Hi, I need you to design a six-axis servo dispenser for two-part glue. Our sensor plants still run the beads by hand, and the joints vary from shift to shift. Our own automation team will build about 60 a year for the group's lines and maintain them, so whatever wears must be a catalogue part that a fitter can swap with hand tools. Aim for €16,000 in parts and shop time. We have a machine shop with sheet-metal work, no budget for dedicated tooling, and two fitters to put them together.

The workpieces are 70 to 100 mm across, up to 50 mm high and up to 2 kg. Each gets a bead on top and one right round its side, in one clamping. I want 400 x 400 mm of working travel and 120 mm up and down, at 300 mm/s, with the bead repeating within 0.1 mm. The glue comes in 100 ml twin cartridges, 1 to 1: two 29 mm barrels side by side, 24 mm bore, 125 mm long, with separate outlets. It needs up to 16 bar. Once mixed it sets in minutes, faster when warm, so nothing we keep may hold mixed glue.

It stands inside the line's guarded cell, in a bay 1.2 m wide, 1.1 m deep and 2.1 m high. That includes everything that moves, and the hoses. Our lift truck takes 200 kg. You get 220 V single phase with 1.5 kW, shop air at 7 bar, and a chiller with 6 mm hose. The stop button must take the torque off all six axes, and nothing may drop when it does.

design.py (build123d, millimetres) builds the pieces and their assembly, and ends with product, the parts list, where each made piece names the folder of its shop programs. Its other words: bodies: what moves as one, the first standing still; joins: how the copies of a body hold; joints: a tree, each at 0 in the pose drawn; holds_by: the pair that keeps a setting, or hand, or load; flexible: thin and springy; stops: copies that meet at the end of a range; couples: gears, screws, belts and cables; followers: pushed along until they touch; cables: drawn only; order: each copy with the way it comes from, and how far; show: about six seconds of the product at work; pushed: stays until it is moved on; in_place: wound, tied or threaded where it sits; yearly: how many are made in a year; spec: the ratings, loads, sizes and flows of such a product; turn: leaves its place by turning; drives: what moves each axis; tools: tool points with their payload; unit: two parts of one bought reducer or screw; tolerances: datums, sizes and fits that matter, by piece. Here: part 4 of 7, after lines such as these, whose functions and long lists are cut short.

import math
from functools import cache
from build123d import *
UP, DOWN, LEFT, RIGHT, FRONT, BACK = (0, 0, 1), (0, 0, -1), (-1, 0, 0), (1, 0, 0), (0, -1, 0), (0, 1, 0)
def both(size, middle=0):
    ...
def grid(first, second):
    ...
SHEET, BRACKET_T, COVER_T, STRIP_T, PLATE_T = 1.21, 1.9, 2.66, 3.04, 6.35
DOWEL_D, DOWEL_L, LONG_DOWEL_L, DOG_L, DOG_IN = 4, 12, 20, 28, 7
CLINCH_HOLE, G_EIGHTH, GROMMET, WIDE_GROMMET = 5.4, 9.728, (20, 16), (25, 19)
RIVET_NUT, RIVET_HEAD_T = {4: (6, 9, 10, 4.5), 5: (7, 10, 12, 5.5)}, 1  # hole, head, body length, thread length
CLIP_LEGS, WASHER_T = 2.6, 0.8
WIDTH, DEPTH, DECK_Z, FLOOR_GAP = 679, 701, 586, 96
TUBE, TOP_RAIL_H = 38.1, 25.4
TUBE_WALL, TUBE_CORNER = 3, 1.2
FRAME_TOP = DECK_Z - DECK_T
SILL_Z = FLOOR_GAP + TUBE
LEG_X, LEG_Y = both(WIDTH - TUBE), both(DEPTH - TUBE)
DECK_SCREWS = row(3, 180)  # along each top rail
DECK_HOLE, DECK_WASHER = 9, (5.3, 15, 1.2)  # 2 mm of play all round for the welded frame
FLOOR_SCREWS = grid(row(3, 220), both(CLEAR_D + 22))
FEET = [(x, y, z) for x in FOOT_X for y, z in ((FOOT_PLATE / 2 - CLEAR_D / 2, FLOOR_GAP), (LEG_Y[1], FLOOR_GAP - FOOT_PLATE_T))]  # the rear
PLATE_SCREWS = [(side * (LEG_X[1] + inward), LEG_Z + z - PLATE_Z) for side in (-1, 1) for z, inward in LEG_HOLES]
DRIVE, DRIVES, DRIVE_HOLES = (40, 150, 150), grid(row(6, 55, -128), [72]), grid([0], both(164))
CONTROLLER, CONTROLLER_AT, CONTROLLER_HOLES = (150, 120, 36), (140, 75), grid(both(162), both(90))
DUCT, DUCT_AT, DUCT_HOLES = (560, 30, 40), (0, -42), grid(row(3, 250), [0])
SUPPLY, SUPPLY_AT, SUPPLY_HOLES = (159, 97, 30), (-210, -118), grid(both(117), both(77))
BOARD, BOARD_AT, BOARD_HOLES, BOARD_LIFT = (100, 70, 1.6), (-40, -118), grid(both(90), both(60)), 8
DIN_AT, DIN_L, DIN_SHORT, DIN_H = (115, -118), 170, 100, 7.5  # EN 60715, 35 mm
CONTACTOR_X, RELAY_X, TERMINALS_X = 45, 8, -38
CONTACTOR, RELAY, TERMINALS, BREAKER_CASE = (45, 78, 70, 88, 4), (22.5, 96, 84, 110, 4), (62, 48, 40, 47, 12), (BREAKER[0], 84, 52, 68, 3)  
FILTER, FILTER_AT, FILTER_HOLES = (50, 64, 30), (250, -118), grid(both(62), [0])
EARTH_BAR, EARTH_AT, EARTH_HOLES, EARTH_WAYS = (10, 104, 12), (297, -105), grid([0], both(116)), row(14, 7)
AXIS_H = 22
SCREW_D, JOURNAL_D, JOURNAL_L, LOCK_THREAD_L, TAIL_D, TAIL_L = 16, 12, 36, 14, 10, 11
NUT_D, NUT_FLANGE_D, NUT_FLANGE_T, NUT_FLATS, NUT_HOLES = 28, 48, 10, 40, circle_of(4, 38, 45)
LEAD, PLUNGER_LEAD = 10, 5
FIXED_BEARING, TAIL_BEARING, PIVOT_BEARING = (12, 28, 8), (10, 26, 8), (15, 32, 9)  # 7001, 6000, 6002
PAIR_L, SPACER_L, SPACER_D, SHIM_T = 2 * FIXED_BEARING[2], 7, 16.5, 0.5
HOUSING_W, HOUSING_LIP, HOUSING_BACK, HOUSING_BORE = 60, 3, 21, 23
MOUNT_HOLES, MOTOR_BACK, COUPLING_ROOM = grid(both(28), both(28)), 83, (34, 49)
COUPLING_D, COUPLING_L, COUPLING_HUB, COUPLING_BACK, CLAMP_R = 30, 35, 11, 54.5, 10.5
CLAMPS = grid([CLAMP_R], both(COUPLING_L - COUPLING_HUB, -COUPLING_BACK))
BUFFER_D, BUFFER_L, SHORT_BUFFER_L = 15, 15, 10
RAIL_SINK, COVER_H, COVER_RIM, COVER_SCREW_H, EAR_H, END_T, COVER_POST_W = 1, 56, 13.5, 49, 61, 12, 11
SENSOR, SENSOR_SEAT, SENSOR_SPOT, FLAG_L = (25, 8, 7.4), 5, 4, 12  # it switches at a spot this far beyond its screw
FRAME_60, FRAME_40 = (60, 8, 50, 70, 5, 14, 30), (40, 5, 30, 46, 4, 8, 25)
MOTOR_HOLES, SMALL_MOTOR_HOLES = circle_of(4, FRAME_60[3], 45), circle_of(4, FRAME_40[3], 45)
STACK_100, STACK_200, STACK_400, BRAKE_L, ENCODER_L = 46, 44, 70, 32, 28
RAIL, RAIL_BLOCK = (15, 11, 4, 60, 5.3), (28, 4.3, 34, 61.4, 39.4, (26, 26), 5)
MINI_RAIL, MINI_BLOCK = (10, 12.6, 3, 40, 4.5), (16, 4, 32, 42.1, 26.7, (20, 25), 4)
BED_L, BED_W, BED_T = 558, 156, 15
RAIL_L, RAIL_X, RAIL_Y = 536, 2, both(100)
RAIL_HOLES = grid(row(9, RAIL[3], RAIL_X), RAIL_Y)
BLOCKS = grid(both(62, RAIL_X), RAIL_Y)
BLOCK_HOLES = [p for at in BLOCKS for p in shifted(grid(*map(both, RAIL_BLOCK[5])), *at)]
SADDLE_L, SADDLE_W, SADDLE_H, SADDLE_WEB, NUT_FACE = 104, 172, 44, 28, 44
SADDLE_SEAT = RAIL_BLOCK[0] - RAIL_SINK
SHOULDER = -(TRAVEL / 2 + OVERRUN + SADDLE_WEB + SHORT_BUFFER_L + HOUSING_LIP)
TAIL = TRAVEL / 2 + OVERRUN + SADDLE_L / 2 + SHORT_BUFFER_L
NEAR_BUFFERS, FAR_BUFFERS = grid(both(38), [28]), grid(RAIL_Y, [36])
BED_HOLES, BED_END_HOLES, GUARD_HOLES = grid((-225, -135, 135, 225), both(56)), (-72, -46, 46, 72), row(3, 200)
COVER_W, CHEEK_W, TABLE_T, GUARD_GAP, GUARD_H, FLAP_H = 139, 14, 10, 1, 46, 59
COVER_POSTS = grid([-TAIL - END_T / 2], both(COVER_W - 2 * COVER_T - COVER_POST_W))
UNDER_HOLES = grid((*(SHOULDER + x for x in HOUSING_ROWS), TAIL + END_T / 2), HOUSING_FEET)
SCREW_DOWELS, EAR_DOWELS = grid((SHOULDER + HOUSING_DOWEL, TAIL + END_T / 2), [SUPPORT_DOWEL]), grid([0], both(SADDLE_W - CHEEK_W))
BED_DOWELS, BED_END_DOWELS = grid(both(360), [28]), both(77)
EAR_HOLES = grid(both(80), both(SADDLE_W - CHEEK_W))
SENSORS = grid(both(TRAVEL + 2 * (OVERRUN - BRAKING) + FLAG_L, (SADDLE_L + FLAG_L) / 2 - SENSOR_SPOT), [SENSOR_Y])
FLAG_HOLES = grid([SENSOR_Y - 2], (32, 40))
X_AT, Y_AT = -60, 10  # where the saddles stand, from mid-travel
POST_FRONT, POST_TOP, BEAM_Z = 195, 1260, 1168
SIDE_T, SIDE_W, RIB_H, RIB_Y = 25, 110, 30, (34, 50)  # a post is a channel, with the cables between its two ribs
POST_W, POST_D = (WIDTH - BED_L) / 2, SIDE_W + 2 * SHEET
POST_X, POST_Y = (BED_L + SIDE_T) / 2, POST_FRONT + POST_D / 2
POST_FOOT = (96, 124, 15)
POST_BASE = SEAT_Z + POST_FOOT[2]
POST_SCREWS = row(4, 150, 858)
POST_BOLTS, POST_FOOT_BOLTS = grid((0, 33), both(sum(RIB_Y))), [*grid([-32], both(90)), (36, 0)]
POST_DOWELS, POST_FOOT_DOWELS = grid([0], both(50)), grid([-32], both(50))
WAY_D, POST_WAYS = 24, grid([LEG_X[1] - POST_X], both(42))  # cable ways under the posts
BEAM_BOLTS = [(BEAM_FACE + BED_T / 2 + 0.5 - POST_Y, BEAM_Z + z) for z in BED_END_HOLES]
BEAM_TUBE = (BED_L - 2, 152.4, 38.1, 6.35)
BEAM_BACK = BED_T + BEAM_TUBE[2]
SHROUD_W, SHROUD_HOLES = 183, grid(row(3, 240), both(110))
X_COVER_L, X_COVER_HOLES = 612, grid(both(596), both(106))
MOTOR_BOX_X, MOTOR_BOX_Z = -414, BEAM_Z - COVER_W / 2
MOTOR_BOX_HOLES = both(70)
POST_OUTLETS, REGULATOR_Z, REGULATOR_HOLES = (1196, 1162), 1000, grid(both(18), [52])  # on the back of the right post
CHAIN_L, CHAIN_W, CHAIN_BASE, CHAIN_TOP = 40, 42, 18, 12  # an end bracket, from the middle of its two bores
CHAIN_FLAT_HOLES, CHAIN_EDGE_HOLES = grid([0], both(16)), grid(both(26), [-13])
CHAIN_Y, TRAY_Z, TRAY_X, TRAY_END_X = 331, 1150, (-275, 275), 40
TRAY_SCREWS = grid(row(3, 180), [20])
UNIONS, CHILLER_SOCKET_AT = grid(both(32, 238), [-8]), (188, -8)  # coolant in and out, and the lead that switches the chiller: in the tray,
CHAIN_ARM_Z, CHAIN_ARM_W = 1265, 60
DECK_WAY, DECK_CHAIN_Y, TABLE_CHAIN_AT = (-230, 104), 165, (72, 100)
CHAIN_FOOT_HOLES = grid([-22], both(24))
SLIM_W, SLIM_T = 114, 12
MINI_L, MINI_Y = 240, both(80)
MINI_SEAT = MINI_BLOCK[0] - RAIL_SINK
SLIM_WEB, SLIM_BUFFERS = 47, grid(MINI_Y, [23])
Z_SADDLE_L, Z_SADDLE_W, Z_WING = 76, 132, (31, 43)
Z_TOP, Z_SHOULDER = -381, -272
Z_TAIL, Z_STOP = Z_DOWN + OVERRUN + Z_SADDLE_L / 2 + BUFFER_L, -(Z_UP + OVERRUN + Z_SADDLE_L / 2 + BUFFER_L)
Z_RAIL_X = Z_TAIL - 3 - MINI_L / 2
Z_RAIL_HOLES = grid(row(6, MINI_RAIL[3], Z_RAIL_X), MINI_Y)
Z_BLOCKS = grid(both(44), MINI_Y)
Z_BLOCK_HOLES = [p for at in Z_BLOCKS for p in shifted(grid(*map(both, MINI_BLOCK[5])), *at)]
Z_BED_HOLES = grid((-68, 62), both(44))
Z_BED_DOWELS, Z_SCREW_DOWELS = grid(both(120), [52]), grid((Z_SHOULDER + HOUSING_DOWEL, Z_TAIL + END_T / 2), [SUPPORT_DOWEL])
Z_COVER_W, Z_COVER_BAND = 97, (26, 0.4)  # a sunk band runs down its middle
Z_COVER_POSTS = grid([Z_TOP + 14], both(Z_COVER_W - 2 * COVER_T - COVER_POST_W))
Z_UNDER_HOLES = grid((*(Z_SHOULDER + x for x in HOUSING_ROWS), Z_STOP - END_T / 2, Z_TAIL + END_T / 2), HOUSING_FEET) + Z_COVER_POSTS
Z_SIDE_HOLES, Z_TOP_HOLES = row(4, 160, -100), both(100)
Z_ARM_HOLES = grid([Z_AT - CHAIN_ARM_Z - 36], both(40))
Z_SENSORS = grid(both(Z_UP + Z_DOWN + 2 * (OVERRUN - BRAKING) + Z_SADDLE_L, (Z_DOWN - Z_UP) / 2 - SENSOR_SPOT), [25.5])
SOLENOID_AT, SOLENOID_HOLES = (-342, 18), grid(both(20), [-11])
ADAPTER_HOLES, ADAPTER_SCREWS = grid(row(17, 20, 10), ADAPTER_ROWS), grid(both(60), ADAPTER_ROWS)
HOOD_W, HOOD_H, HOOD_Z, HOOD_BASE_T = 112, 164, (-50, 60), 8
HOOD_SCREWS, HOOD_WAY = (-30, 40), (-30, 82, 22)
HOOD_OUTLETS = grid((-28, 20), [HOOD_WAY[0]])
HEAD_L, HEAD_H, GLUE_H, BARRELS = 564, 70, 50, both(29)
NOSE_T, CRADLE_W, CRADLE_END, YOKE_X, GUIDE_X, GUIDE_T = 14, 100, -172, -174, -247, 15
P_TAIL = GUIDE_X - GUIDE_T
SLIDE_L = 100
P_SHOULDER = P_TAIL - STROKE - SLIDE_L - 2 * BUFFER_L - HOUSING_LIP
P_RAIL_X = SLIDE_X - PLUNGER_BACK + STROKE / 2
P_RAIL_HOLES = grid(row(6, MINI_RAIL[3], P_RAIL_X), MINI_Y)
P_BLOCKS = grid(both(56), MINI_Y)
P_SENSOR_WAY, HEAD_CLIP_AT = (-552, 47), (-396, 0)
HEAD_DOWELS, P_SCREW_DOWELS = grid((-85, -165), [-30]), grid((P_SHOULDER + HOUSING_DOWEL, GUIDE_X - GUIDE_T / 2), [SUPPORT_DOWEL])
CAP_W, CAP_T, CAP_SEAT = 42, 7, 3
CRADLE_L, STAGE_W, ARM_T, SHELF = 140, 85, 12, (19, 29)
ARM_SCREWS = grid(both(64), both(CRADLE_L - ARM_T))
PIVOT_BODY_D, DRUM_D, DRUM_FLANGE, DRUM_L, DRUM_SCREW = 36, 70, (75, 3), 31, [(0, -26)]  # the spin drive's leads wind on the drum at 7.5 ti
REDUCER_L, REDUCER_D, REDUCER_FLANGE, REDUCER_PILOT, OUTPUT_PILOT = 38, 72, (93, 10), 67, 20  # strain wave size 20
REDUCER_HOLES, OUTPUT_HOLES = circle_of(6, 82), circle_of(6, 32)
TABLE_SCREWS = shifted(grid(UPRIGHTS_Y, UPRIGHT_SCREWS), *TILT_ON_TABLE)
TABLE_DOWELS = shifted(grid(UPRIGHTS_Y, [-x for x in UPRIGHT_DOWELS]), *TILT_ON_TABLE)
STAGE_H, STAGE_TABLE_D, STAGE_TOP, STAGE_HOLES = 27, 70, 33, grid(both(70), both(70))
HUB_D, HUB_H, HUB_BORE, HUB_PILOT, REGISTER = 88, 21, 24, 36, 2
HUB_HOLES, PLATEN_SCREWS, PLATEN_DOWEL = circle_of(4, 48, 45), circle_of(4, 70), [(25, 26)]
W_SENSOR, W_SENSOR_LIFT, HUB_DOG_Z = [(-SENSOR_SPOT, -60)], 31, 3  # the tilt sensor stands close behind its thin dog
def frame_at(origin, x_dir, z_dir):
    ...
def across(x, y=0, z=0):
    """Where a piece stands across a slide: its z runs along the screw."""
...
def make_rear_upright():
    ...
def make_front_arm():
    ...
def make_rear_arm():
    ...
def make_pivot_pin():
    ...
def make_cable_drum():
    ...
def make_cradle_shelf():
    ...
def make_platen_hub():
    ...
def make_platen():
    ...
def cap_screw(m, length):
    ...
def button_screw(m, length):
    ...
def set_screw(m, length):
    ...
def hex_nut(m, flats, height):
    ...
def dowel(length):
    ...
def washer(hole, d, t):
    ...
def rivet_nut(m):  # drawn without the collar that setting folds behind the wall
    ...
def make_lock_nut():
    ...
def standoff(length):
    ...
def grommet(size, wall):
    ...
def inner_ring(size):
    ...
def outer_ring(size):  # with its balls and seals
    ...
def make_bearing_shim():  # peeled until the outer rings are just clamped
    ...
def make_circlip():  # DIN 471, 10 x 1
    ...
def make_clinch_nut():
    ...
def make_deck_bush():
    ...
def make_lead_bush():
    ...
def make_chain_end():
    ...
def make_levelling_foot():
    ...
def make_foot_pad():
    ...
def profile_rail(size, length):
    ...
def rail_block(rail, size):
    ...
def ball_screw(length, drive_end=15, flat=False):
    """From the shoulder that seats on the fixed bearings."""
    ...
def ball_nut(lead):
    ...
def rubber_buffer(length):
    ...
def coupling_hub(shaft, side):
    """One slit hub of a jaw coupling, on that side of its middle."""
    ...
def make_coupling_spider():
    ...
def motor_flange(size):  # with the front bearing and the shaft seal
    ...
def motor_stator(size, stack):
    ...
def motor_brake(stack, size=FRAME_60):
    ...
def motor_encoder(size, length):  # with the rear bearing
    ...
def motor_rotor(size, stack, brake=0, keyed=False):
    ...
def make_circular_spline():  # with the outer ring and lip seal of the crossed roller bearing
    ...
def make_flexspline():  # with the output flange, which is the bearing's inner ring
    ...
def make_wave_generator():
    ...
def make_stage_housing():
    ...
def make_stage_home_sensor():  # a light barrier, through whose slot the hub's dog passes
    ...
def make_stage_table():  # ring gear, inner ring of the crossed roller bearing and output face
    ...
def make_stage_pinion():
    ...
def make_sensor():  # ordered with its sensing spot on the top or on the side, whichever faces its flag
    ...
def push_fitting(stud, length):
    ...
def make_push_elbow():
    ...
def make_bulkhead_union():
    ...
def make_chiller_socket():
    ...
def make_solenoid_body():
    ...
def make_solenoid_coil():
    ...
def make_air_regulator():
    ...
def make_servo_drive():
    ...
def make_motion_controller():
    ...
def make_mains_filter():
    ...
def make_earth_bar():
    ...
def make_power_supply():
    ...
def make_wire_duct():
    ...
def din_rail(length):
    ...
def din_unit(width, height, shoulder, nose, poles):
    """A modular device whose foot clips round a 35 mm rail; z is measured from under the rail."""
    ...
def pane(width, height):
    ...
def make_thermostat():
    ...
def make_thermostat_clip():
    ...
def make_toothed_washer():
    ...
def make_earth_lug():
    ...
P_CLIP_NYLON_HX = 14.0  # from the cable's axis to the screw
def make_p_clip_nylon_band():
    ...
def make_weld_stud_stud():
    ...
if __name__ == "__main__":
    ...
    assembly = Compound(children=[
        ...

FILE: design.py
        *[at * make_panel_tab() for at in TABS],  # Panel tab
        EARTH_STUDS[0] * make_weld_stud_stud(),  # Weld stud-1
        *[at * rivet_nut(4) for at in on(UP, SILL_Z, FLOOR_SCREWS)],  # Rivet nut M4
        *[ELECTRICS * at * rivet_nut(5) for at in on(UP, -PLATE_T - RIVET_HEAD_T, PLATE_SCREWS)],  # Rivet nut M5
        *[Pos(LEG_X[side], POST_Y + POST_WAYS[k][1], FRAME_TOP - TOP_RAIL_H) * grommet(WIDE_GROMMET, TUBE_WALL) for side, k in ((0, 1), (1, 0), (1, 1))],  # Frame grommet
        *[Pos(x, y) * make_levelling_foot() for x, y, _ in FEET],  # Levelling foot
        *[Pos(x, y) * make_foot_pad() for x, y, _ in FEET],  # Foot pad
        *[Pos(x, y, z - 8) * hex_nut(16, 24, 8) for x, y, z in FEET],  # Foot nut
        Pos(0, 0, SILL_Z + RIVET_HEAD_T) * make_cabinet_floor(),  # Cabinet floor-1
        FLOOR_EARTH * make_weld_stud_stud(),  # Weld stud-2
        FLOOR_EARTH * washer(6.4, 12, 1.6),  # Contact washer-1
        FLOOR_EARTH * Pos(0, 0, 1.6) * make_earth_lug(),  # Earth lug-1
        FLOOR_EARTH * Pos(0, 0, 2.6) * make_toothed_washer(),  # Toothed washer-1
        FLOOR_EARTH * Pos(0, 0, 3.1) * hex_nut(4, 7, 3.2),  # Earth nut-1
        *[at * button_screw(4, 12) for at in on(UP, SILL_Z + RIVET_HEAD_T + SHEET, FLOOR_SCREWS)],  # Button screw M4x12
        EARTH_STUDS[0] * washer(6.4, 12, 1.6),  # Contact washer-2
        EARTH_STUDS[0] * Pos(0, 0, 1.6) * make_earth_lug(),  # Earth lug-2
        EARTH_STUDS[0] * Pos(0, 0, 2.6) * make_toothed_washer(),  # Toothed washer-2
        EARTH_STUDS[0] * Pos(0, 0, 3.1) * hex_nut(4, 7, 3.2),  # Earth nut-2
        Pos(0, 0, FRAME_TOP) * make_deck(),  # Deck-1
        *[at * washer(*DECK_WASHER) for at in on(DOWN, FRAME_TOP - TUBE_WALL, grid(DECK_SCREWS, LEG_Y) + grid(LEG_X, DECK_SCREWS))],  # Deck washer
        *[at * cap_screw(5, 10) for at in on(DOWN, FRAME_TOP - TUBE_WALL - DECK_WASHER[2], grid(DECK_SCREWS, LEG_Y))],  # Cap screw M5x10
        *[at * cap_screw(5, 10) for at in on(DOWN, FRAME_TOP - TUBE_WALL - DECK_WASHER[2], grid(LEG_X, DECK_SCREWS))],  # Cap screw M5x10
        DECK_EARTH * make_earth_lug(),  # Earth lug-3
        DECK_EARTH * Pos(0, 0, 1) * make_toothed_washer(),  # Toothed washer-3
        *[DECK_EARTH * at * button_screw(4, 8) for at in on(UP, 1.5)],  # Button screw M4x8
        *[Pos(x, y, DECK_Z) * make_deck_bush() for x, y in [DECK_WAY, *plan([Y_MOTOR * Pos(50, 0, 20)])]],  # Deck bush
        DECK_END * make_chain_end(),  # Chain end-1
        ON_DECK * make_y_chain_bracket(),  # Y chain bracket-1
        *[DECK_END * at * button_screw(4, 8) for at in on(FRONT, -CHAIN_W / 2 - BRACKET_T, CHAIN_EDGE_HOLES)],  # Button screw M4x8
        *[ON_DECK * at * button_screw(4, 8) for at in on(UP, BRACKET_T, CHAIN_FOOT_HOLES)],  # Button screw M4x8
        # Electrics
        ELECTRICS * Pos(0, 0, -PLATE_T) * make_mounting_plate(),  # Mounting plate-1
        ELECTRICS * Pos(*DIN_AT) * din_rail(DIN_L),  # DIN rail-1
        *[ELECTRICS * Pos(*DIN_AT) * at * button_screw(4, 8) for at in on(UP, 1, din_holes(DIN_L))],  # Button screw M4x8
        ELECTRICS * Pos(*DIN_AT) * Pos(TERMINALS_X, 0) * din_unit(*TERMINALS),  # Terminal blocks-1
        ELECTRICS * Pos(*DIN_AT) * Pos(RELAY_X, 0) * din_unit(*RELAY),  # Safety relay-1
        ELECTRICS * Pos(*DIN_AT) * Pos(CONTACTOR_X, 0) * din_unit(*CONTACTOR),  # Contactor-1
        *[ELECTRICS * Pos(x, y) * make_servo_drive() for x, y in DRIVES],  # Servo drive
        *[ELECTRICS * Pos(x, y) * at * button_screw(4, 8) for x, y in DRIVES for at in on(UP, 3, DRIVE_HOLES)],  # Button screw M4x8
        ELECTRICS * Pos(*CONTROLLER_AT) * make_motion_controller(),  # Motion controller-1
        *[ELECTRICS * Pos(*CONTROLLER_AT) * at * button_screw(4, 8) for at in on(UP, 3, CONTROLLER_HOLES)],  # Button screw M4x8
        ELECTRICS * Pos(*FILTER_AT) * make_mains_filter(),  # Mains filter-1
        *[ELECTRICS * Pos(*FILTER_AT) * at * button_screw(4, 8) for at in on(UP, 3, FILTER_HOLES)],  # Button screw M4x8
        ELECTRICS * Pos(*EARTH_AT) * make_earth_bar(),  # Earth bar-1
        *[ELECTRICS * Pos(*EARTH_AT) * at * button_screw(4, 8) for at in on(UP, 3, EARTH_HOLES)],  # Button screw M4x8
        ELECTRICS * Pos(*DUCT_AT) * make_wire_duct(),  # Wire duct-1
        *[ELECTRICS * Pos(*DUCT_AT) * at * button_screw(4, 8) for at in on(UP, 3, DUCT_HOLES)],  # Button screw M4x8
        ELECTRICS * Pos(*SUPPLY_AT) * make_power_supply(),  # Power supply-1
        *[ELECTRICS * Pos(*SUPPLY_AT) * at * button_screw(3, 10) for at in on(DOWN, -PLATE_T, SUPPLY_HOLES)],  # Button screw M3x10
        *[ELECTRICS * Pos(*BOARD_AT) * Pos(x, y) * standoff(BOARD_LIFT) for x, y in BOARD_HOLES],  # Standoff
        ELECTRICS * Pos(*BOARD_AT, BOARD_LIFT) * make_interface_board(),  # Interface board-1
        *[ELECTRICS * Pos(*BOARD_AT) * at * button_screw(3, 6) for at in on(UP, BOARD_LIFT + BOARD[2], BOARD_HOLES)],  # Button screw M3x6
        *[ELECTRICS * at * button_screw(5, 20) for at in on(UP, 0, PLATE_SCREWS)],  # Button screw M5x20
        # Y slide
        Y_SLIDE * make_slide_bed(),  # Slide bed-1
        *[Y_SLIDE * Pos(x, y) * IN_BED * dowel(DOWEL_L) for x, y in SCREW_DOWELS],  # Dowel
        *[Y_SLIDE * at * DRIVEN_IN * dowel(LONG_DOWEL_L) for at in on(UP, -BED_T, BED_DOWELS)],  # Long dowel
        *[Y_SLIDE * Pos(RAIL_X, y, -RAIL_SINK) * profile_rail(RAIL, RAIL_L) for y in RAIL_Y],  # Rail

        *[Y_SLIDE * at * cap_screw(4, 16) for at in on(UP, RAIL[0] - RAIL[4] - RAIL_SINK, RAIL_HOLES)],  # Cap screw M4x16
        *[Y_SADDLE * Pos(x, y, -RAIL_SINK) * rail_block(RAIL, RAIL_BLOCK) for x, y in BLOCKS],  # Rail block
        *[Y_SLIDE * at * make_sensor() for at in on(UP, 0, SENSORS)],  # Sensor
        *[Y_SLIDE * at * Pos(0, 0, SENSOR_SEAT) * button_screw(3, 8) for at in on(UP, 0, SENSORS)],  # Button screw M3x8
        Y_SCREW * ball_screw(TAIL - SHOULDER),  # Long ball screw-1
        Y_SADDLE * across(NUT_FACE, 0, AXIS_H) * ball_nut(LEAD),  # Long ball nut-1
        Y_SADDLE * make_saddle(),  # Saddle-1
        *[Y_SADDLE * across(NUT_FACE, 0, AXIS_H) * at * button_screw(5, 20) for at in on(UP, NUT_FLANGE_T, NUT_HOLES)],  # Button screw M5x20
        *[Y_SADDLE * at * rubber_buffer(SHORT_BUFFER_L) for at in on(LEFT, -SADDLE_WEB, NEAR_BUFFERS) + on(RIGHT, SADDLE_L / 2, FAR_BUFFERS)],  # Short buffer
        Y_SCREW * make_bearing_housing(),  # Bearing housing-1
        Y_SCREW * Pos(0, 0, -PAIR_L / 2) * inner_ring(FIXED_BEARING),  # Fixed bearing inner ring-1
        Y_SCREW * Pos(0, 0, -PAIR_L / 2) * outer_ring(FIXED_BEARING),  # Fixed bearing outer ring-1
        Y_SCREW * Pos(0, 0, -PAIR_L) * inner_ring(FIXED_BEARING),  # Fixed bearing inner ring-2
        Y_SCREW * Pos(0, 0, -PAIR_L) * outer_ring(FIXED_BEARING),  # Fixed bearing outer ring-2
        Y_SCREW * Pos(0, 0, -PAIR_L - SPACER_L) * make_bearing_spacer(),  # Bearing spacer-1
        Y_SCREW * Pos(0, 0, -PAIR_L - SPACER_L) * make_lock_nut(),  # Lock nut-1
        Y_SCREW * Pos(0, 0, -PAIR_L - SHIM_T) * make_bearing_shim(),  # Bearing shim-1
        Y_SCREW * make_motor_mount(),  # Motor mount-1
        *[Y_SCREW * at * cap_screw(4, 25) for at in on(UP, HOUSING_LIP - 5.5, MOUNT_HOLES)],  # Cap screw M4x25
        Y_SCREW * Pos(0, 0, -COUPLING_BACK) * coupling_hub(TAIL_D, 1),  # Coupling screw hub-1
        Y_SCREW * Pos(0, 0, -COUPLING_BACK) * make_coupling_spider(),  # Coupling spider-1
        Y_SCREW * Pos(0, 0, -COUPLING_BACK) * coupling_hub(FRAME_60[5], -1),  # Coupling motor hub-1
        *[Y_SCREW * at * cap_screw(3, 10) for at in on(BACK, 4, CLAMPS[1:])],  # Cap screw M3x10
        Y_SLIDE * across(TAIL, 0, AXIS_H) * inner_ring(TAIL_BEARING),  # Tail bearing inner ring-1
        Y_SLIDE * across(TAIL, 0, AXIS_H) * outer_ring(TAIL_BEARING),  # Tail bearing outer ring-1
        Y_SLIDE * across(TAIL + TAIL_BEARING[2], 0, AXIS_H) * make_circlip(),  # Circlip-1
        Y_SLIDE * across(TAIL) * make_end_plate(),  # End plate-1
        Y_MOTOR * motor_flange(FRAME_60),  # Slide motor flange-1
        Y_MOTOR * motor_stator(FRAME_60, STACK_200),  # Slide motor stator-1
        Y_MOTOR * motor_encoder(FRAME_60, STACK_200),  # Slide motor encoder-1
        Y_MOTOR * motor_rotor(FRAME_60, STACK_200),  # Slide motor rotor-1
        *[Y_MOTOR * at * cap_screw(5, 16) for at in on(DOWN, -FRAME_60[1], MOTOR_HOLES)],  # Cap screw M5x16
        *[Y_SCREW * at * cap_screw(3, 10) for at in on(BACK, 4, CLAMPS[:1])],  # Cap screw M3x10
        Y_SADDLE * across(SADDLE_L / 2) * make_sensor_flag(),  # Sensor flag-1
        *[Y_SADDLE * at * button_screw(3, 6) for at in on(RIGHT, SADDLE_L / 2 + SHEET, FLAG_HOLES)],  # Button screw M3x6
        *[Y_SADDLE * at * cap_screw(4, 16) for at in on(UP, SADDLE_SEAT + 12, BLOCK_HOLES)],  # Cap screw M4x16
        *[Y_SLIDE * at * cap_screw(5, 16) for at in on(DOWN, -8, UNDER_HOLES)],  # Cap screw M5x16
        *[Y_SLIDE * Pos(x, y) * make_cover_post() for x, y in COVER_POSTS],  # Cover post
        *[Y_SLIDE * at * cap_screw(5, 16) for at in on(DOWN, -8, COVER_POSTS)],  # Cap screw M5x16
        *[Y_SLIDE * at * cap_screw(6, 16) for at in on(UP, -7, BED_HOLES)],  # Cap screw M6x16
        Y_SLIDE * frame_at((0, BED_W / 2 + SHEET, -BED_T), RIGHT, FRONT) * make_y_guard_left(),  # Y guard left-1
        Y_SLIDE * frame_at((0, -BED_W / 2 - SHEET, -BED_T), RIGHT, BACK) * make_y_guard_right(),  # Y guard right-1
        *[Y_SLIDE * at * button_screw(4, 8) for at in on_sides(BED_W + 2 * SHEET, grid(GUARD_HOLES, [-BED_T / 2]))],  # Button screw M4x8
        Y_SLIDE * COVER * make_y_cover(),  # Y cover-1
        *[Y_SLIDE * at * button_screw(3, 8) for at in on_sides(COVER_W, [(COVER_POSTS[0][0], COVER_SCREW_H)]) + on(BACK, COVER_W / 2, [(TAIL + END_T / 2, COVER_SCREW_H)])],  # Button screw M3x8
        # Tilt and spin unit
        *[Y_SADDLE * at * HALF_IN * dowel(DOWEL_L) for at in PINNED["Saddle"]],  # Dowel
        Y_SADDLE * make_y_table(),  # Y table-1
        *[Y_SADDLE * Pos(x, y, EAR_H + TABLE_T - DOWEL_L / 2) * dowel(DOWEL_L) for x, y in TABLE_DOWELS],  # Dowel
        REDUCER * make_rear_upright(),  # Rear upright-1
        REDUCER * make_circular_spline(),  # Circular spline-1
        REDUCER * make_flexspline(),  # Flexspline-1
        W_MOTOR * make_wave_generator(),  # Wave generator-1
        *[W_MOTOR * at * set_screw(5, 6) for at in GENERATOR_SCREWS],  # Set screw M5x6
        *[REDUCER * at * cap_screw(5, 20) for at in on(UP, REDUCER_FLANGE[1], REDUCER_HOLES)],  # Cap screw M5x20
        REDUCER * Pos(*W_SENSOR[0]) * standoff(W_SENSOR_LIFT),  # Sensor standoff-1
        *[REDUCER * at * make_sensor() for at in on(UP, W_SENSOR_LIFT, W_SENSOR)],  # Sensor
        *[REDUCER * at * Pos(0, 0, SENSOR_SEAT) * button_screw(3, 8) for at in on(UP, W_SENSOR_LIFT, W_SENSOR)],  # Button screw M3x8
        REDUCER * Pos(0, 0, REDUCER_L) * make_rear_arm(),  # Rear arm-1
        *[REDUCER * at * cap_screw(5, 20) for at in on(UP, REDUCER_L + ARM_T, OUTPUT_HOLES)],  # Cap screw M5x20
        *[REDUCER * at * dowel(DOG_L) for at in on(FRONT, DOG_IN - STAGE_W / 2, [(0, REDUCER_L + DOWEL_D)])],  # Home dog
        W_MOTOR * motor_flange(FRAME_60),  # Tilt motor flange-1
        W_MOTOR * motor_stator(FRAME_60, STACK_200),  # Tilt motor stator-1
        W_MOTOR * motor_brake(STACK_200),  # Tilt motor brake-1
        W_MOTOR * motor_encoder(FRAME_60, STACK_200 + BRAKE_L),  # Tilt motor encoder-1
        W_MOTOR * motor_rotor(FRAME_60, STACK_200, BRAKE_L, keyed=True),  # Tilt motor rotor-1
        *[W_MOTOR * at * cap_screw(5, 16) for at in on(DOWN, -FRAME_60[1], MOTOR_HOLES)],  # Cap screw M5x16
        PIVOT * Pos(0, 0, -ARM_T) * make_front_arm(),  # Front arm-1
        PIVOT * make_pivot_pin(),  # Pivot pin-1
        PIVOT * make_cable_drum(),  # Cable drum-1
        *[PIVOT * at * cap_screw(4, 12) for at in on(UP, 5, DRUM_SCREW)],  # Cap screw M4x12
        *[PIVOT * at * cap_screw(6, 16) for at in on(DOWN, -ARM_T)],  # Cap screw M6x16
        ARM_CLIP * Pos(-P_CLIP_NYLON_HX, 0) * make_p_clip_nylon_band(),  # Cable clip-1
        ARM_CLIP * Pos(0, 0, CLIP_LEGS) * washer(4.3, 9, WASHER_T),  # Clip washer-1
        *[ARM_CLIP * at * button_screw(4, 10) for at in on(UP, CLIP_LEGS + WASHER_T)],  # Button screw M4x10
        FRONT_UPRIGHT * inner_ring(PIVOT_BEARING),  # Pivot bearing inner ring-1
        FRONT_UPRIGHT * outer_ring(PIVOT_BEARING),  # Pivot bearing outer ring-1
        FRONT_UPRIGHT * make_front_upright(),  # Front upright-1
        *[Y_SADDLE * at * cap_screw(5, 16) for at in on(DOWN, EAR_H + 5, TABLE_SCREWS)],  # Cap screw M5x16
        STAGE * make_cradle_shelf(),  # Cradle shelf-1
        STAGE * make_stage_housing(),  # Stage housing-1
        STAGE * make_stage_home_sensor(),  # Stage home sensor-1
        STAGE * make_stage_table(),  # Stage table-1
        R_MOTOR * make_stage_pinion(),  # Stage pinion-1
        *[STAGE * at * cap_screw(5, 30) for at in on(UP, 21, STAGE_HOLES)],  # Cap screw M5x30
        R_MOTOR * motor_flange(FRAME_40),  # Spin motor flange-1
        R_MOTOR * motor_stator(FRAME_40, STACK_100),  # Spin motor stator-1
        R_MOTOR * motor_brake(STACK_100, FRAME_40),  # Spin motor brake-1
        R_MOTOR * motor_encoder(FRAME_40, STACK_100 + BRAKE_L),  # Spin motor encoder-1
        R_MOTOR * motor_rotor(FRAME_40, STACK_100, BRAKE_L, keyed=True),  # Spin motor rotor-1
        *[R_MOTOR * at * cap_screw(4, 12) for at in on(DOWN, -FRAME_40[1], SMALL_MOTOR_HOLES)],  # Cap screw M4x12
        *[STAGE * at * cap_screw(5, 12) for at in on(UP, -5.5, ARM_SCREWS)],  # Cap screw M5x12
        HUB * make_platen_hub(),  # Platen hub-1
        *[HUB * at * cap_screw(4, 20) for at in on(UP, 13, HUB_HOLES)],  # Cap screw M4x20
        *[HUB * at * dowel(DOG_L) for at in on(LEFT, DOG_IN - HUB_D / 2, [(0, HUB_DOG_Z)])],  # Home dog
        HUB * Pos(*PLATEN_DOWEL[0], HUB_H - DOWEL_L / 2) * dowel(DOWEL_L),  # Dowel-7
        HUB * Pos(0, 0, HUB_H) * make_platen(),  # Platen-1
        *[HUB * at * cap_screw(5, 12) for at in on(UP, HUB_H + 4.5, PLATEN_SCREWS)],  # Cap screw M5x12
        *[Y_SADDLE * at * cap_screw(5, 30) for at in on(UP, SADDLE_H + 21, EAR_HOLES)],  # Cap screw M5x30
        Y_SADDLE * ON_TABLE * make_y_chain_bracket(),  # Y chain bracket-2
        *[Y_SADDLE * ON_TABLE * at * button_screw(4, 8) for at in on(DOWN, 0, CHAIN_FOOT_HOLES)],  # Button screw M4x8
        TABLE_END * make_chain_end(),  # Chain end-2
        *[TABLE_END * at * button_screw(4, 8) for at in on(FRONT, -CHAIN_W / 2 - BRACKET_T, CHAIN_EDGE_HOLES)],  # Button screw M4x8
        TABLE_CLIP * Pos(-P_CLIP_NYLON_HX, 0) * make_p_clip_nylon_band(),  # Cable clip-2
        TABLE_CLIP * Pos(0, 0, CLIP_LEGS) * washer(4.3, 9, WASHER_T),  # Clip washer-2
        *[TABLE_CLIP * at * button_screw(4, 10) for at in on(UP, CLIP_LEGS + WASHER_T)],  # Button screw M4x10
        # Bridge and X slide
        X_SLIDE * make_slide_bed(),  # Slide bed-2
        *[X_SLIDE * Pos(x, y) * IN_BED * dowel(DOWEL_L) for x, y in SCREW_DOWELS],  # Dowel
        *[X_SLIDE * Pos(RAIL_X, y, -RAIL_SINK) * profile_rail(RAIL, RAIL_L) for y in RAIL_Y],  # Rail
        *[X_SLIDE * at * cap_screw(4, 16) for at in on(UP, RAIL[0] - RAIL[4] - RAIL_SINK, RAIL_HOLES)],  # Cap screw M4x16
        *[X_SADDLE * Pos(x, y, -RAIL_SINK) * rail_block(RAIL, RAIL_BLOCK) for x, y in BLOCKS],  # Rail block
        *[X_SLIDE * at * make_sensor() for at in on(UP, 0, SENSORS)],  # Sensor
        *[X_SLIDE * at * Pos(0, 0, SENSOR_SEAT) * button_screw(3, 8) for at in on(UP, 0, SENSORS)],  # Button screw M3x8
        X_SCREW * ball_screw(TAIL - SHOULDER),  # Long ball screw-2
        X_SADDLE * across(NUT_FACE, 0, AXIS_H) * ball_nut(LEAD),  # Long ball nut-2
        X_SADDLE * make_saddle(),  # Saddle-2
        *[X_SADDLE * across(NUT_FACE, 0, AXIS_H) * at * button_screw(5, 20) for at in on(UP, NUT_FLANGE_T, NUT_HOLES)],  # Button screw M5x20
        *[X_SADDLE * at * rubber_buffer(SHORT_BUFFER_L) for at in on(LEFT, -SADDLE_WEB, NEAR_BUFFERS) + on(RIGHT, SADDLE_L / 2, FAR_BUFFERS)],  # Short buffer
        X_SCREW * make_bearing_housing(),  # Bearing housing-2
        X_SCREW * Pos(0, 0, -PAIR_L / 2) * inner_ring(FIXED_BEARING),  # Fixed bearing inner ring-3
        X_SCREW * Pos(0, 0, -PAIR_L / 2) * outer_ring(FIXED_BEARING),  # Fixed bearing outer ring-3
        X_SCREW * Pos(0, 0, -PAIR_L) * inner_ring(FIXED_BEARING),  # Fixed bearing inner ring-4
        X_SCREW * Pos(0, 0, -PAIR_L) * outer_ring(FIXED_BEARING),  # Fixed bearing outer ring-4
        X_SCREW * Pos(0, 0, -PAIR_L - SPACER_L) * make_bearing_spacer(),  # Bearing spacer-2
        X_SCREW * Pos(0, 0, -PAIR_L - SPACER_L) * make_lock_nut(),  # Lock nut-2
        X_SCREW * Pos(0, 0, -PAIR_L - SHIM_T) * make_bearing_shim(),  # Bearing shim-2
        X_SCREW * make_motor_mount(),  # Motor mount-2
        *[X_SCREW * at * cap_screw(4, 25) for at in on(UP, HOUSING_LIP - 5.5, MOUNT_HOLES)],  # Cap screw M4x25
        X_SCREW * Pos(0, 0, -COUPLING_BACK) * coupling_hub(TAIL_D, 1),  # Coupling screw hub-2
        X_SCREW * Pos(0, 0, -COUPLING_BACK) * make_coupling_spider(),  # Coupling spider-2
        X_SCREW * Pos(0, 0, -COUPLING_BACK) * coupling_hub(FRAME_60[5], -1),  # Coupling motor hub-2
        *[X_SCREW * at * cap_screw(3, 10) for at in on(BACK, 4, CLAMPS[1:])],  # Cap screw M3x10
        X_SLIDE * across(TAIL, 0, AXIS_H) * inner_ring(TAIL_BEARING),  # Tail bearing inner ring-2
        X_SLIDE * across(TAIL, 0, AXIS_H) * outer_ring(TAIL_BEARING),  # Tail bearing outer ring-2
        X_SLIDE * across(TAIL + TAIL_BEARING[2], 0, AXIS_H) * make_circlip(),  # Circlip-2
        X_SLIDE * across(TAIL) * make_end_plate(),  # End plate-2
        X_MOTOR * motor_flange(FRAME_60),  # Slide motor flange-2
        X_MOTOR * motor_stator(FRAME_60, STACK_200),  # Slide motor stator-2
        X_MOTOR * motor_encoder(FRAME_60, STACK_200),  # Slide motor encoder-2
        X_MOTOR * motor_rotor(FRAME_60, STACK_200),  # Slide motor rotor-2
        *[X_MOTOR * at * cap_screw(5, 16) for at in on(DOWN, -FRAME_60[1], MOTOR_HOLES)],  # Cap screw M5x16
        *[X_SCREW * at * cap_screw(3, 10) for at in on(BACK, 4, CLAMPS[:1])],  # Cap screw M3x10
        X_SADDLE * across(SADDLE_L / 2) * make_sensor_flag(),  # Sensor flag-2
        *[X_SADDLE * at * button_screw(3, 6) for at in on(RIGHT, SADDLE_L / 2 + SHEET, FLAG_HOLES)],  # Button screw M3x6
        *[X_SADDLE * at * cap_screw(4, 16) for at in on(UP, SADDLE_SEAT + 12, BLOCK_HOLES)],  # Cap screw M4x16
        *[X_SLIDE * at * cap_screw(5, 16) for at in on(DOWN, -8, UNDER_HOLES)],  # Cap screw M5x16
        X_SLIDE * Pos(0, 0, -BED_T - BEAM_TUBE[2] / 2) * make_beam_tube(),  # Beam tube-1
        *[X_SLIDE * at * cap_screw(6, 16) for at in on(UP, -7, BED_HOLES)],  # Cap screw M6x16
        POSTS[0] * Pos(0, 0, POST_BASE) * make_left_post(),  # Left post-1
        POSTS[1] * Pos(0, 0, POST_BASE) * make_right_post(),  # Right post-1
        *[Pos(0, POST_Y) * at * cap_screw(6, 35) for at in on(LEFT, -POST_X - SIDE_T / 2, BEAM_BOLTS) + on(RIGHT, POST_X + SIDE_T / 2, BEAM_BOLTS)],  # Cap screw M6x35
        *[X_SLIDE * at * DRIVEN_IN * dowel(LONG_DOWEL_L) for way, level in zip((LEFT, RIGHT), both(BED_L)) for at in on(way, level, grid(BED_END_DOWELS, [-BED_T / 2 - 0.5]))],  # Long dowel
        *[foot * make_post_foot() for foot in POST_FEET],  # Post foot
        *[foot * at * cap_screw(8, 20) for foot in POST_FEET for at in on(DOWN, 9, POST_BOLTS)],  # Cap screw M8x20
        *[foot * at * cap_screw(8, 16) for foot in POST_FEET for at in on(UP, 6, POST_FOOT_BOLTS)],  # Cap screw M8x16
        *[foot * at * DRIVEN_IN * dowel(LONG_DOWEL_L) for foot in POST_FEET for at in on(DOWN, POST_FOOT[2], POST_DOWELS)],  # Long dowel
        *[foot * at * DRIVEN_IN * dowel(LONG_DOWEL_L) for foot in POST_FEET for at in on(UP, 0, POST_FOOT_DOWELS)],  # Long dowel
        X_SLIDE * Pos(0, 0, -BEAM_BACK - SHEET) * make_beam_shroud(),  # Beam shroud-1
        *[X_SLIDE * at * button_screw(4, 8) for at in on(DOWN, -BEAM_BACK - SHEET, SHROUD_HOLES)],  # Button screw M4x8
        Pos(0, CHAIN_Y, TRAY_Z - SHEET) * make_chain_tray(),  # Chain tray-1
        TRAY_EARTH * make_weld_stud_stud(),  # Weld stud-3
        TRAY_EARTH * washer(6.4, 12, 1.6),  # Contact washer-3
        TRAY_EARTH * Pos(0, 0, 1.6) * make_earth_lug(),  # Earth lug-4
        TRAY_EARTH * Pos(0, 0, 2.6) * make_toothed_washer(),  # Toothed washer-4
        TRAY_EARTH * Pos(0, 0, 3.1) * hex_nut(4, 7, 3.2),  # Earth nut-3
        *[TRAY * at * make_bulkhead_union() for at in on(DOWN, 0, UNIONS)],  # Bulkhead union
        *[TRAY * at * make_chiller_socket() for at in on(DOWN, 0, [CHILLER_SOCKET_AT])],  # Chiller socket
        *[TRAY * at * hex_nut(14, 17, 4) for at in on(DOWN, -SHEET, [*UNIONS, CHILLER_SOCKET_AT])],  # Union nut
        *[X_SLIDE * at * button_screw(4, 8) for at in on(DOWN, -BEAM_BACK - 2 * SHEET, TRAY_SCREWS)],  # Button screw M4x8
        TRAY_END * make_chain_end(),  # Chain end-3
        *[TRAY_END * at * button_screw(4, 8) for at in on(DOWN, -CHAIN_BASE - SHEET, CHAIN_FLAT_HOLES)],  # Button screw M4x8
        frame_at((-WIDTH / 2, POST_Y, POST_BASE), UP, RIGHT) * make_left_post_cover(),  # Left post cover-1
        LEFT_POST_EARTH * make_weld_stud_stud(),  # Weld stud-4
        LEFT_POST_EARTH * washer(6.4, 12, 1.6),  # Contact washer-4
        LEFT_POST_EARTH * Pos(0, 0, 1.6) * make_earth_lug(),  # Earth lug-5
        LEFT_POST_EARTH * Pos(0, 0, 2.6) * make_toothed_washer(),  # Toothed washer-5
        LEFT_POST_EARTH * Pos(0, 0, 3.1) * hex_nut(4, 7, 3.2),  # Earth nut-4
        frame_at((WIDTH / 2, POST_Y, POST_BASE), UP, LEFT) * make_right_post_cover(),  # Right post cover-1
        RIGHT_POST_EARTH * make_weld_stud_stud(),  # Weld stud-5
        RIGHT_POST_EARTH * washer(6.4, 12, 1.6),  # Contact washer-5
        RIGHT_POST_EARTH * Pos(0, 0, 1.6) * make_earth_lug(),  # Earth lug-6
        RIGHT_POST_EARTH * Pos(0, 0, 2.6) * make_toothed_washer(),  # Toothed washer-6
        RIGHT_POST_EARTH * Pos(0, 0, 3.1) * hex_nut(4, 7, 3.2),  # Earth nut-5
        *[REGULATOR * at * make_clinch_nut() for at in on(DOWN, -SHEET, REGULATOR_HOLES)],  # Clinch nut
        *[POST_BACK * at * grommet(WIDE_GROMMET, SHEET) for at in on(DOWN, 0, grid([0], POST_OUTLETS))],  # Post grommet
        REGULATOR * make_air_regulator(),  # Air regulator-1
        *[REGULATOR * at * button_screw(4, 6) for at in on(UP, 2, REGULATOR_HOLES)],  # Button screw M4x6
        frame_at((MOTOR_BOX_X, POST_FRONT, MOTOR_BOX_Z), RIGHT, BACK) * make_x_motor_box(),  # X motor box-1
        frame_at((MOTOR_BOX_X, POST_FRONT + POST_D - SHEET, MOTOR_BOX_Z), RIGHT, BACK) * make_x_motor_box_back(),  # X motor box back-1
        MOTOR_BOX_EARTH * make_weld_stud_stud(),  # Weld stud-6
        MOTOR_BOX_EARTH * washer(6.4, 12, 1.6),  # Contact washer-6
        MOTOR_BOX_EARTH * Pos(0, 0, 1.6) * make_earth_lug(),  # Earth lug-7
        MOTOR_BOX_EARTH * Pos(0, 0, 2.6) * make_toothed_washer(),  # Toothed washer-7
        MOTOR_BOX_EARTH * Pos(0, 0, 3.1) * hex_nut(4, 7, 3.2),  # Earth nut-6
        *[side * at * button_screw(4, 8) for side in POSTS for at in on_sides(POST_D, grid([0], POST_SCREWS)) + on(BACK, POST_D / 2, [(0, BEAM_Z + 60)])],  # Button screw M4x8
        *[POSTS[0] * at * button_screw(4, 8) for at in on(UP, POST_TOP + SHEET, grid([0], MOTOR_BOX_HOLES))],  # Button screw M4x8
        X_SLIDE * COVER * make_x_cover(),  # X cover-1
        *[X_SLIDE * at * button_screw(4, 10) for at in on(UP, COVER_H + COVER_T, X_COVER_HOLES)],  # Button screw M4x10
        *[X_SADDLE * at * HALF_IN * dowel(DOWEL_L) for at in PINNED["Saddle"]],  # Dowel
        X_SADDLE * make_x_plate(),  # X plate-1
        *[X_SADDLE * at * cap_screw(5, 30) for at in on(UP, SADDLE_H + 21, EAR_HOLES)],  # Cap screw M5x30
        # Z slide
        Z_SLIDE * make_z_bed(),  # Z bed-1
        *[Z_SLIDE * Pos(x, y) * IN_BED * dowel(DOWEL_L) for x, y in Z_SCREW_DOWELS],  # Dowel
        *[Z_SLIDE * at * DRIVEN_IN * dowel(LONG_DOWEL_L) for at in on(UP, -SLIM_T, Z_BED_DOWELS)],  # Long dowel
        *[Z_SLIDE * Pos(Z_RAIL_X, y, -RAIL_SINK) * profile_rail(MINI_RAIL, MINI_L) for y in MINI_Y],  # Mini rail
        *[Z_SLIDE * at * cap_screw(3, 12) for at in on(UP, MINI_RAIL[0] - MINI_RAIL[4] - RAIL_SINK, Z_RAIL_HOLES)],  # Cap screw M3x12
        *[Z_SLIDE * Pos(x, y, -RAIL_SINK) * rail_block(MINI_RAIL, MINI_BLOCK) for x, y in Z_BLOCKS],  # Mini rail block
        Z_SCREW * ball_screw(Z_TAIL - Z_SHOULDER),  # Z ball screw-1
        Z_SLIDE * across(Z_SADDLE_L / 2, 0, AXIS_H) * ball_nut(LEAD),  # Z ball nut-1
        Z_SLIDE * make_z_saddle(),  # Z saddle-1
        *[Z_SLIDE * across(Z_SADDLE_L / 2, 0, AXIS_H) * at * button_screw(5, 20) for at in on(UP, NUT_FLANGE_T, NUT_HOLES)],  # Button screw M5x20
        *[Z_SLIDE * at * rubber_buffer(BUFFER_L) for at in on(LEFT, -Z_SADDLE_L / 2, NEAR_BUFFERS) + on(RIGHT, Z_SADDLE_L / 2, SLIM_BUFFERS)],  # Buffer
        Z_SCREW * make_bearing_housing(),  # Bearing housing-3
        Z_SCREW * Pos(0, 0, -PAIR_L / 2) * inner_ring(FIXED_BEARING),  # Fixed bearing inner ring-5
        Z_SCREW * Pos(0, 0, -PAIR_L / 2) * outer_ring(FIXED_BEARING),  # Fixed bearing outer ring-5
        Z_SCREW * Pos(0, 0, -PAIR_L) * inner_ring(FIXED_BEARING),  # Fixed bearing inner ring-6
        Z_SCREW * Pos(0, 0, -PAIR_L) * outer_ring(FIXED_BEARING),  # Fixed bearing outer ring-6
        Z_SCREW * Pos(0, 0, -PAIR_L - SPACER_L) * make_bearing_spacer(),  # Bearing spacer-3
        Z_SCREW * Pos(0, 0, -PAIR_L - SPACER_L) * make_lock_nut(),  # Lock nut-3
        Z_SCREW * Pos(0, 0, -PAIR_L - SHIM_T) * make_bearing_shim(),  # Bearing shim-3
        Z_SCREW * make_motor_mount(),  # Motor mount-3
        *[Z_SCREW * at * cap_screw(4, 25) for at in on(UP, HOUSING_LIP - 5.5, MOUNT_HOLES)],  # Cap screw M4x25
        Z_SCREW * Pos(0, 0, -COUPLING_BACK) * coupling_hub(TAIL_D, 1),  # Coupling screw hub-3
        Z_SCREW * Pos(0, 0, -COUPLING_BACK) * make_coupling_spider(),  # Coupling spider-3
        Z_SCREW * Pos(0, 0, -COUPLING_BACK) * coupling_hub(FRAME_60[5], -1),  # Coupling motor hub-3
        *[Z_SCREW * at * cap_screw(3, 10) for at in on(BACK, 4, CLAMPS[1:])],  # Cap screw M3x10
        Z_SLIDE * across(Z_TAIL, 0, AXIS_H) * inner_ring(TAIL_BEARING),  # Tail bearing inner ring-3
        Z_SLIDE * across(Z_TAIL, 0, AXIS_H) * outer_ring(TAIL_BEARING),  # Tail bearing outer ring-3
        Z_SLIDE * across(Z_TAIL + TAIL_BEARING[2], 0, AXIS_H) * make_circlip(),  # Circlip-3
        Z_SLIDE * across(Z_TAIL) * make_z_end_plate(),  # Z end plate-1
        *[Z_SLIDE * at * cap_screw(3, 20) for at in on(UP, MINI_SEAT + 16.5, Z_BLOCK_HOLES)],  # Cap screw M3x20
        Z_SLIDE * across(Z_STOP - END_T) * make_z_stop(),  # Z stop-1
        *[Z_SLIDE * Pos(x, y) * make_cover_post() for x, y in Z_COVER_POSTS],  # Cover post
        *[Z_SLIDE * at * cap_screw(5, 16) for at in on(DOWN, -6.5, Z_UNDER_HOLES)],  # Cap screw M5x16
        HOOD * make_hood_base(),  # Hood base-1
        *[HOOD * at * cap_screw(5, 16) for at in on(DOWN, 0, grid(Z_TOP_HOLES, [-SLIM_T / 2]))],  # Cap screw M5x16
        Z_MOTOR * motor_flange(FRAME_60),  # Z motor flange-1
        Z_MOTOR * motor_stator(FRAME_60, STACK_400),  # Z motor stator-1
        Z_MOTOR * motor_brake(STACK_400),  # Z motor brake-1
        Z_MOTOR * motor_encoder(FRAME_60, STACK_400 + BRAKE_L),  # Z motor encoder-1
        Z_MOTOR * motor_rotor(FRAME_60, STACK_400, BRAKE_L),  # Z motor rotor-1
        *[Z_MOTOR * at * cap_screw(5, 16) for at in on(DOWN, -FRAME_60[1], MOTOR_HOLES)],  # Cap screw M5x16
        *[Z_SCREW * at * cap_screw(3, 10) for at in on(BACK, 4, CLAMPS[:1])],  # Cap screw M3x10
        Z_SLIDE * SIDES[0] * make_z_side_left(),  # Z side left-1
        Z_SLIDE * SIDES[1] * make_z_side_right(),  # Z side right-1
        *[Z_SLIDE * at * button_screw(4, 10) for at in on_sides(SLIM_W + 2 * STRIP_T, grid(Z_SIDE_HOLES, [-SLIM_T / 2]))],  # Button screw M4x10
        *[Z_SLIDE * at * make_sensor() for at in on(BACK, SLIM_W / 2 + STRIP_T, Z_SENSORS)],  # Sensor
        *[Z_SLIDE * at * Pos(0, 0, SENSOR_SEAT) * button_screw(3, 8) for at in on(BACK, SLIM_W / 2 + STRIP_T, Z_SENSORS)],  # Button screw M3x8
        SOLENOID * make_solenoid_body(),  # Solenoid body-1
        SOLENOID * make_solenoid_coil(),  # Solenoid coil-1

        SOLENOID * frame_at((-6, 17.5, 11), LEFT, BACK) * make_push_elbow(),  # Push elbow-1
        SOLENOID * frame_at((0, -17.5, 11), LEFT, FRONT) * push_fitting(G_EIGHTH, 6),  # Inlet fitting-1
        *[SOLENOID * at * cap_screw(3, 25) for at in on(UP, 22, SOLENOID_HOLES)],  # Cap screw M3x25
        *[Z_SLIDE * at * cap_screw(6, 16) for at in on(UP, -6, Z_BED_HOLES)],  # Cap screw M6x16
        Z_SLIDE * COVER * make_z_cover(),  # Z cover-1
        *[Z_SLIDE * at * button_screw(3, 8) for at in on_sides(Z_COVER_W, [(Z_COVER_POSTS[0][0], COVER_SCREW_H)]) + on(BACK, Z_COVER_W / 2, [(Z_TAIL + END_T / 2, COVER_SCREW_H)])],  # Button screw M3x8
        Pos(X_AT, CHAIN_Y, CHAIN_ARM_Z) * make_chain_arm(),  # Chain arm-1
        ARM_EARTH * make_weld_stud_stud(),  # Weld stud-7
        ARM_EARTH * washer(6.4, 12, 1.6),  # Contact washer-7
        ARM_EARTH * Pos(0, 0, 1.6) * make_earth_lug(),  # Earth lug-8
        ARM_EARTH * Pos(0, 0, 2.6) * make_toothed_washer(),  # Toothed washer-8
        ARM_EARTH * Pos(0, 0, 3.1) * hex_nut(4, 7, 3.2),  # Earth nut-7
        *[Z_SLIDE * at * button_screw(4, 10) for at in on(DOWN, -SLIM_T - BRACKET_T, Z_ARM_HOLES)],  # Button screw M4x10
        ARM_END * make_chain_end(),  # Chain end-4
        *[ARM_END * at * button_screw(4, 8) for at in on(DOWN, -CHAIN_BASE - BRACKET_T, CHAIN_FLAT_HOLES)],  # Button screw M4x8
        HOOD_FRONT * make_z_hood(),  # Z hood-1
        HOOD * Pos(0, 0, -HOOD_H) * make_z_hood_lid(),  # Z hood lid-1
        HOOD_EARTH * make_weld_stud_stud(),  # Weld stud-8
        HOOD_EARTH * washer(6.4, 12, 1.6),  # Contact washer-8
        HOOD_EARTH * Pos(0, 0, 1.6) * make_earth_lug(),  # Earth lug-9
        HOOD_EARTH * Pos(0, 0, 2.6) * make_toothed_washer(),  # Toothed washer-9
        HOOD_EARTH * Pos(0, 0, 3.1) * hex_nut(4, 7, 3.2),  # Earth nut-8
        *[HOOD * Pos(x, y, -HOOD_H) * grommet(GROMMET, SHEET) for x, y in HOOD_OUTLETS],  # Grommet
        THERMOSTAT * make_thermostat(),  # Thermostat-1
        THERMOSTAT * Pos(0, 0, -3.5) * pane(36, 20),  # Thermostat display-1
        THERMOSTAT * make_thermostat_clip(),  # Thermostat clip-1
        *[HOOD * at * button_screw(3, 6) for way, level in zip((LEFT, RIGHT), both(HOOD_W)) for at in on(way, level, grid(HOOD_SCREWS, [HOOD_BASE_T / 2]))],  # Button screw M3x6
        # Head
        Z_SLIDE * Pos(0, 0, EAR_H) * make_head_adapter(),  # Head adapter-1
        *[Z_SLIDE * at * cap_screw(5, 12) for at in on(UP, EAR_H + 4.5, ADAPTER_SCREWS)],  # Cap screw M5x12
        HEAD * make_head_bed(),  # Head bed-1
        *[HEAD * Pos(x, y) * IN_BED * dowel(DOWEL_L) for x, y in P_SCREW_DOWELS],  # Dowel
        HEAD * Pos(*P_SENSOR_WAY, -SLIM_T) * make_lead_bush(),  # Lead bush-1
        HEAD_CLIP * Pos(-P_CLIP_NYLON_HX, 0) * make_p_clip_nylon_band(),  # Cable clip-3
        HEAD_CLIP * Pos(0, 0, CLIP_LEGS) * washer(4.3, 9, WASHER_T),  # Clip washer-3
        *[HEAD_CLIP * at * button_screw(4, 10) for at in on(UP, CLIP_LEGS + WASHER_T)],  # Button screw M4x10
        *[HEAD * Pos(P_RAIL_X, y, -RAIL_SINK) * profile_rail(MINI_RAIL, MINI_L) for y in MINI_Y],  # Mini rail
        *[HEAD * at * cap_screw(3, 12) for at in on(UP, MINI_RAIL[0] - MINI_RAIL[4] - RAIL_SINK, P_RAIL_HOLES)],  # Cap screw M3x12
        *[P_SADDLE * Pos(x, y, -RAIL_SINK) * rail_block(MINI_RAIL, MINI_BLOCK) for x, y in P_BLOCKS],  # Mini rail block
        P_SCREW * ball_screw(P_TAIL - P_SHOULDER, 32, flat=True),  # Plunger ball screw-1
        P_SADDLE * across(SLIDE_L / 2, 0, AXIS_H) * ball_nut(PLUNGER_LEAD),  # Plunger ball nut-1
        P_SADDLE * make_plunger_slide(),  # Plunger slide-1
        *[P_SADDLE * across(SLIDE_L / 2, 0, AXIS_H) * at * button_screw(5, 20) for at in on(UP, NUT_FLANGE_T, NUT_HOLES)],  # Button screw M5x20
        *[P_SADDLE * at * rubber_buffer(BUFFER_L) for at in on(LEFT, -SLIDE_L / 2, NEAR_BUFFERS) + on(RIGHT, SLIDE_L / 2, SLIM_BUFFERS)],  # Buffer
        P_SCREW * make_plunger_housing(),  # Plunger housing-1
        P_SCREW * Pos(0, 0, -PAIR_L / 2) * inner_ring(FIXED_BEARING),  # Fixed bearing inner ring-7
        P_SCREW * Pos(0, 0, -PAIR_L / 2) * outer_ring(FIXED_BEARING),  # Fixed bearing outer ring-7
        P_SCREW * Pos(0, 0, -PAIR_L) * inner_ring(FIXED_BEARING),  # Fixed bearing inner ring-8
        P_SCREW * Pos(0, 0, -PAIR_L) * outer_ring(FIXED_BEARING),  # Fixed bearing outer ring-8
        P_SCREW * Pos(0, 0, -PAIR_L - SPACER_L) * make_bearing_spacer(),  # Bearing spacer-4
        P_SCREW * Pos(0, 0, -PAIR_L - SPACER_L) * make_lock_nut(),  # Lock nut-4
        P_SCREW * Pos(0, 0, -PAIR_L - SHIM_T) * make_bearing_shim(),  # Bearing shim-4
        P_SCREW * Pos(0, 0, -HOUSING_BACK) * make_bearing_cap(),  # Bearing cap-1
        *[P_SCREW * at * cap_screw(4, 16) for at in on(DOWN, -HOUSING_BACK - CAP_SEAT, MOUNT_HOLES)],  # Cap screw M4x16
        HEAD * across(P_TAIL, 0, AXIS_H) * inner_ring(TAIL_BEARING),  # Tail bearing inner ring-4
        HEAD * across(P_TAIL, 0, AXIS_H) * outer_ring(TAIL_BEARING),  # Tail bearing outer ring-4
        HEAD * across(P_TAIL + TAIL_BEARING[2], 0, AXIS_H) * make_circlip(),  # Circlip-4
        HEAD * across(P_TAIL) * make_guide_plate(),  # Guide plate-1
        *[P_SADDLE * across(SLIDE_L / 2, y, GLUE_H) * make_push_rod() for y in BARRELS],  # Push rod
        HEAD * across(YOKE_X - END_T) * make_rod_yoke(),  # Rod yoke-1
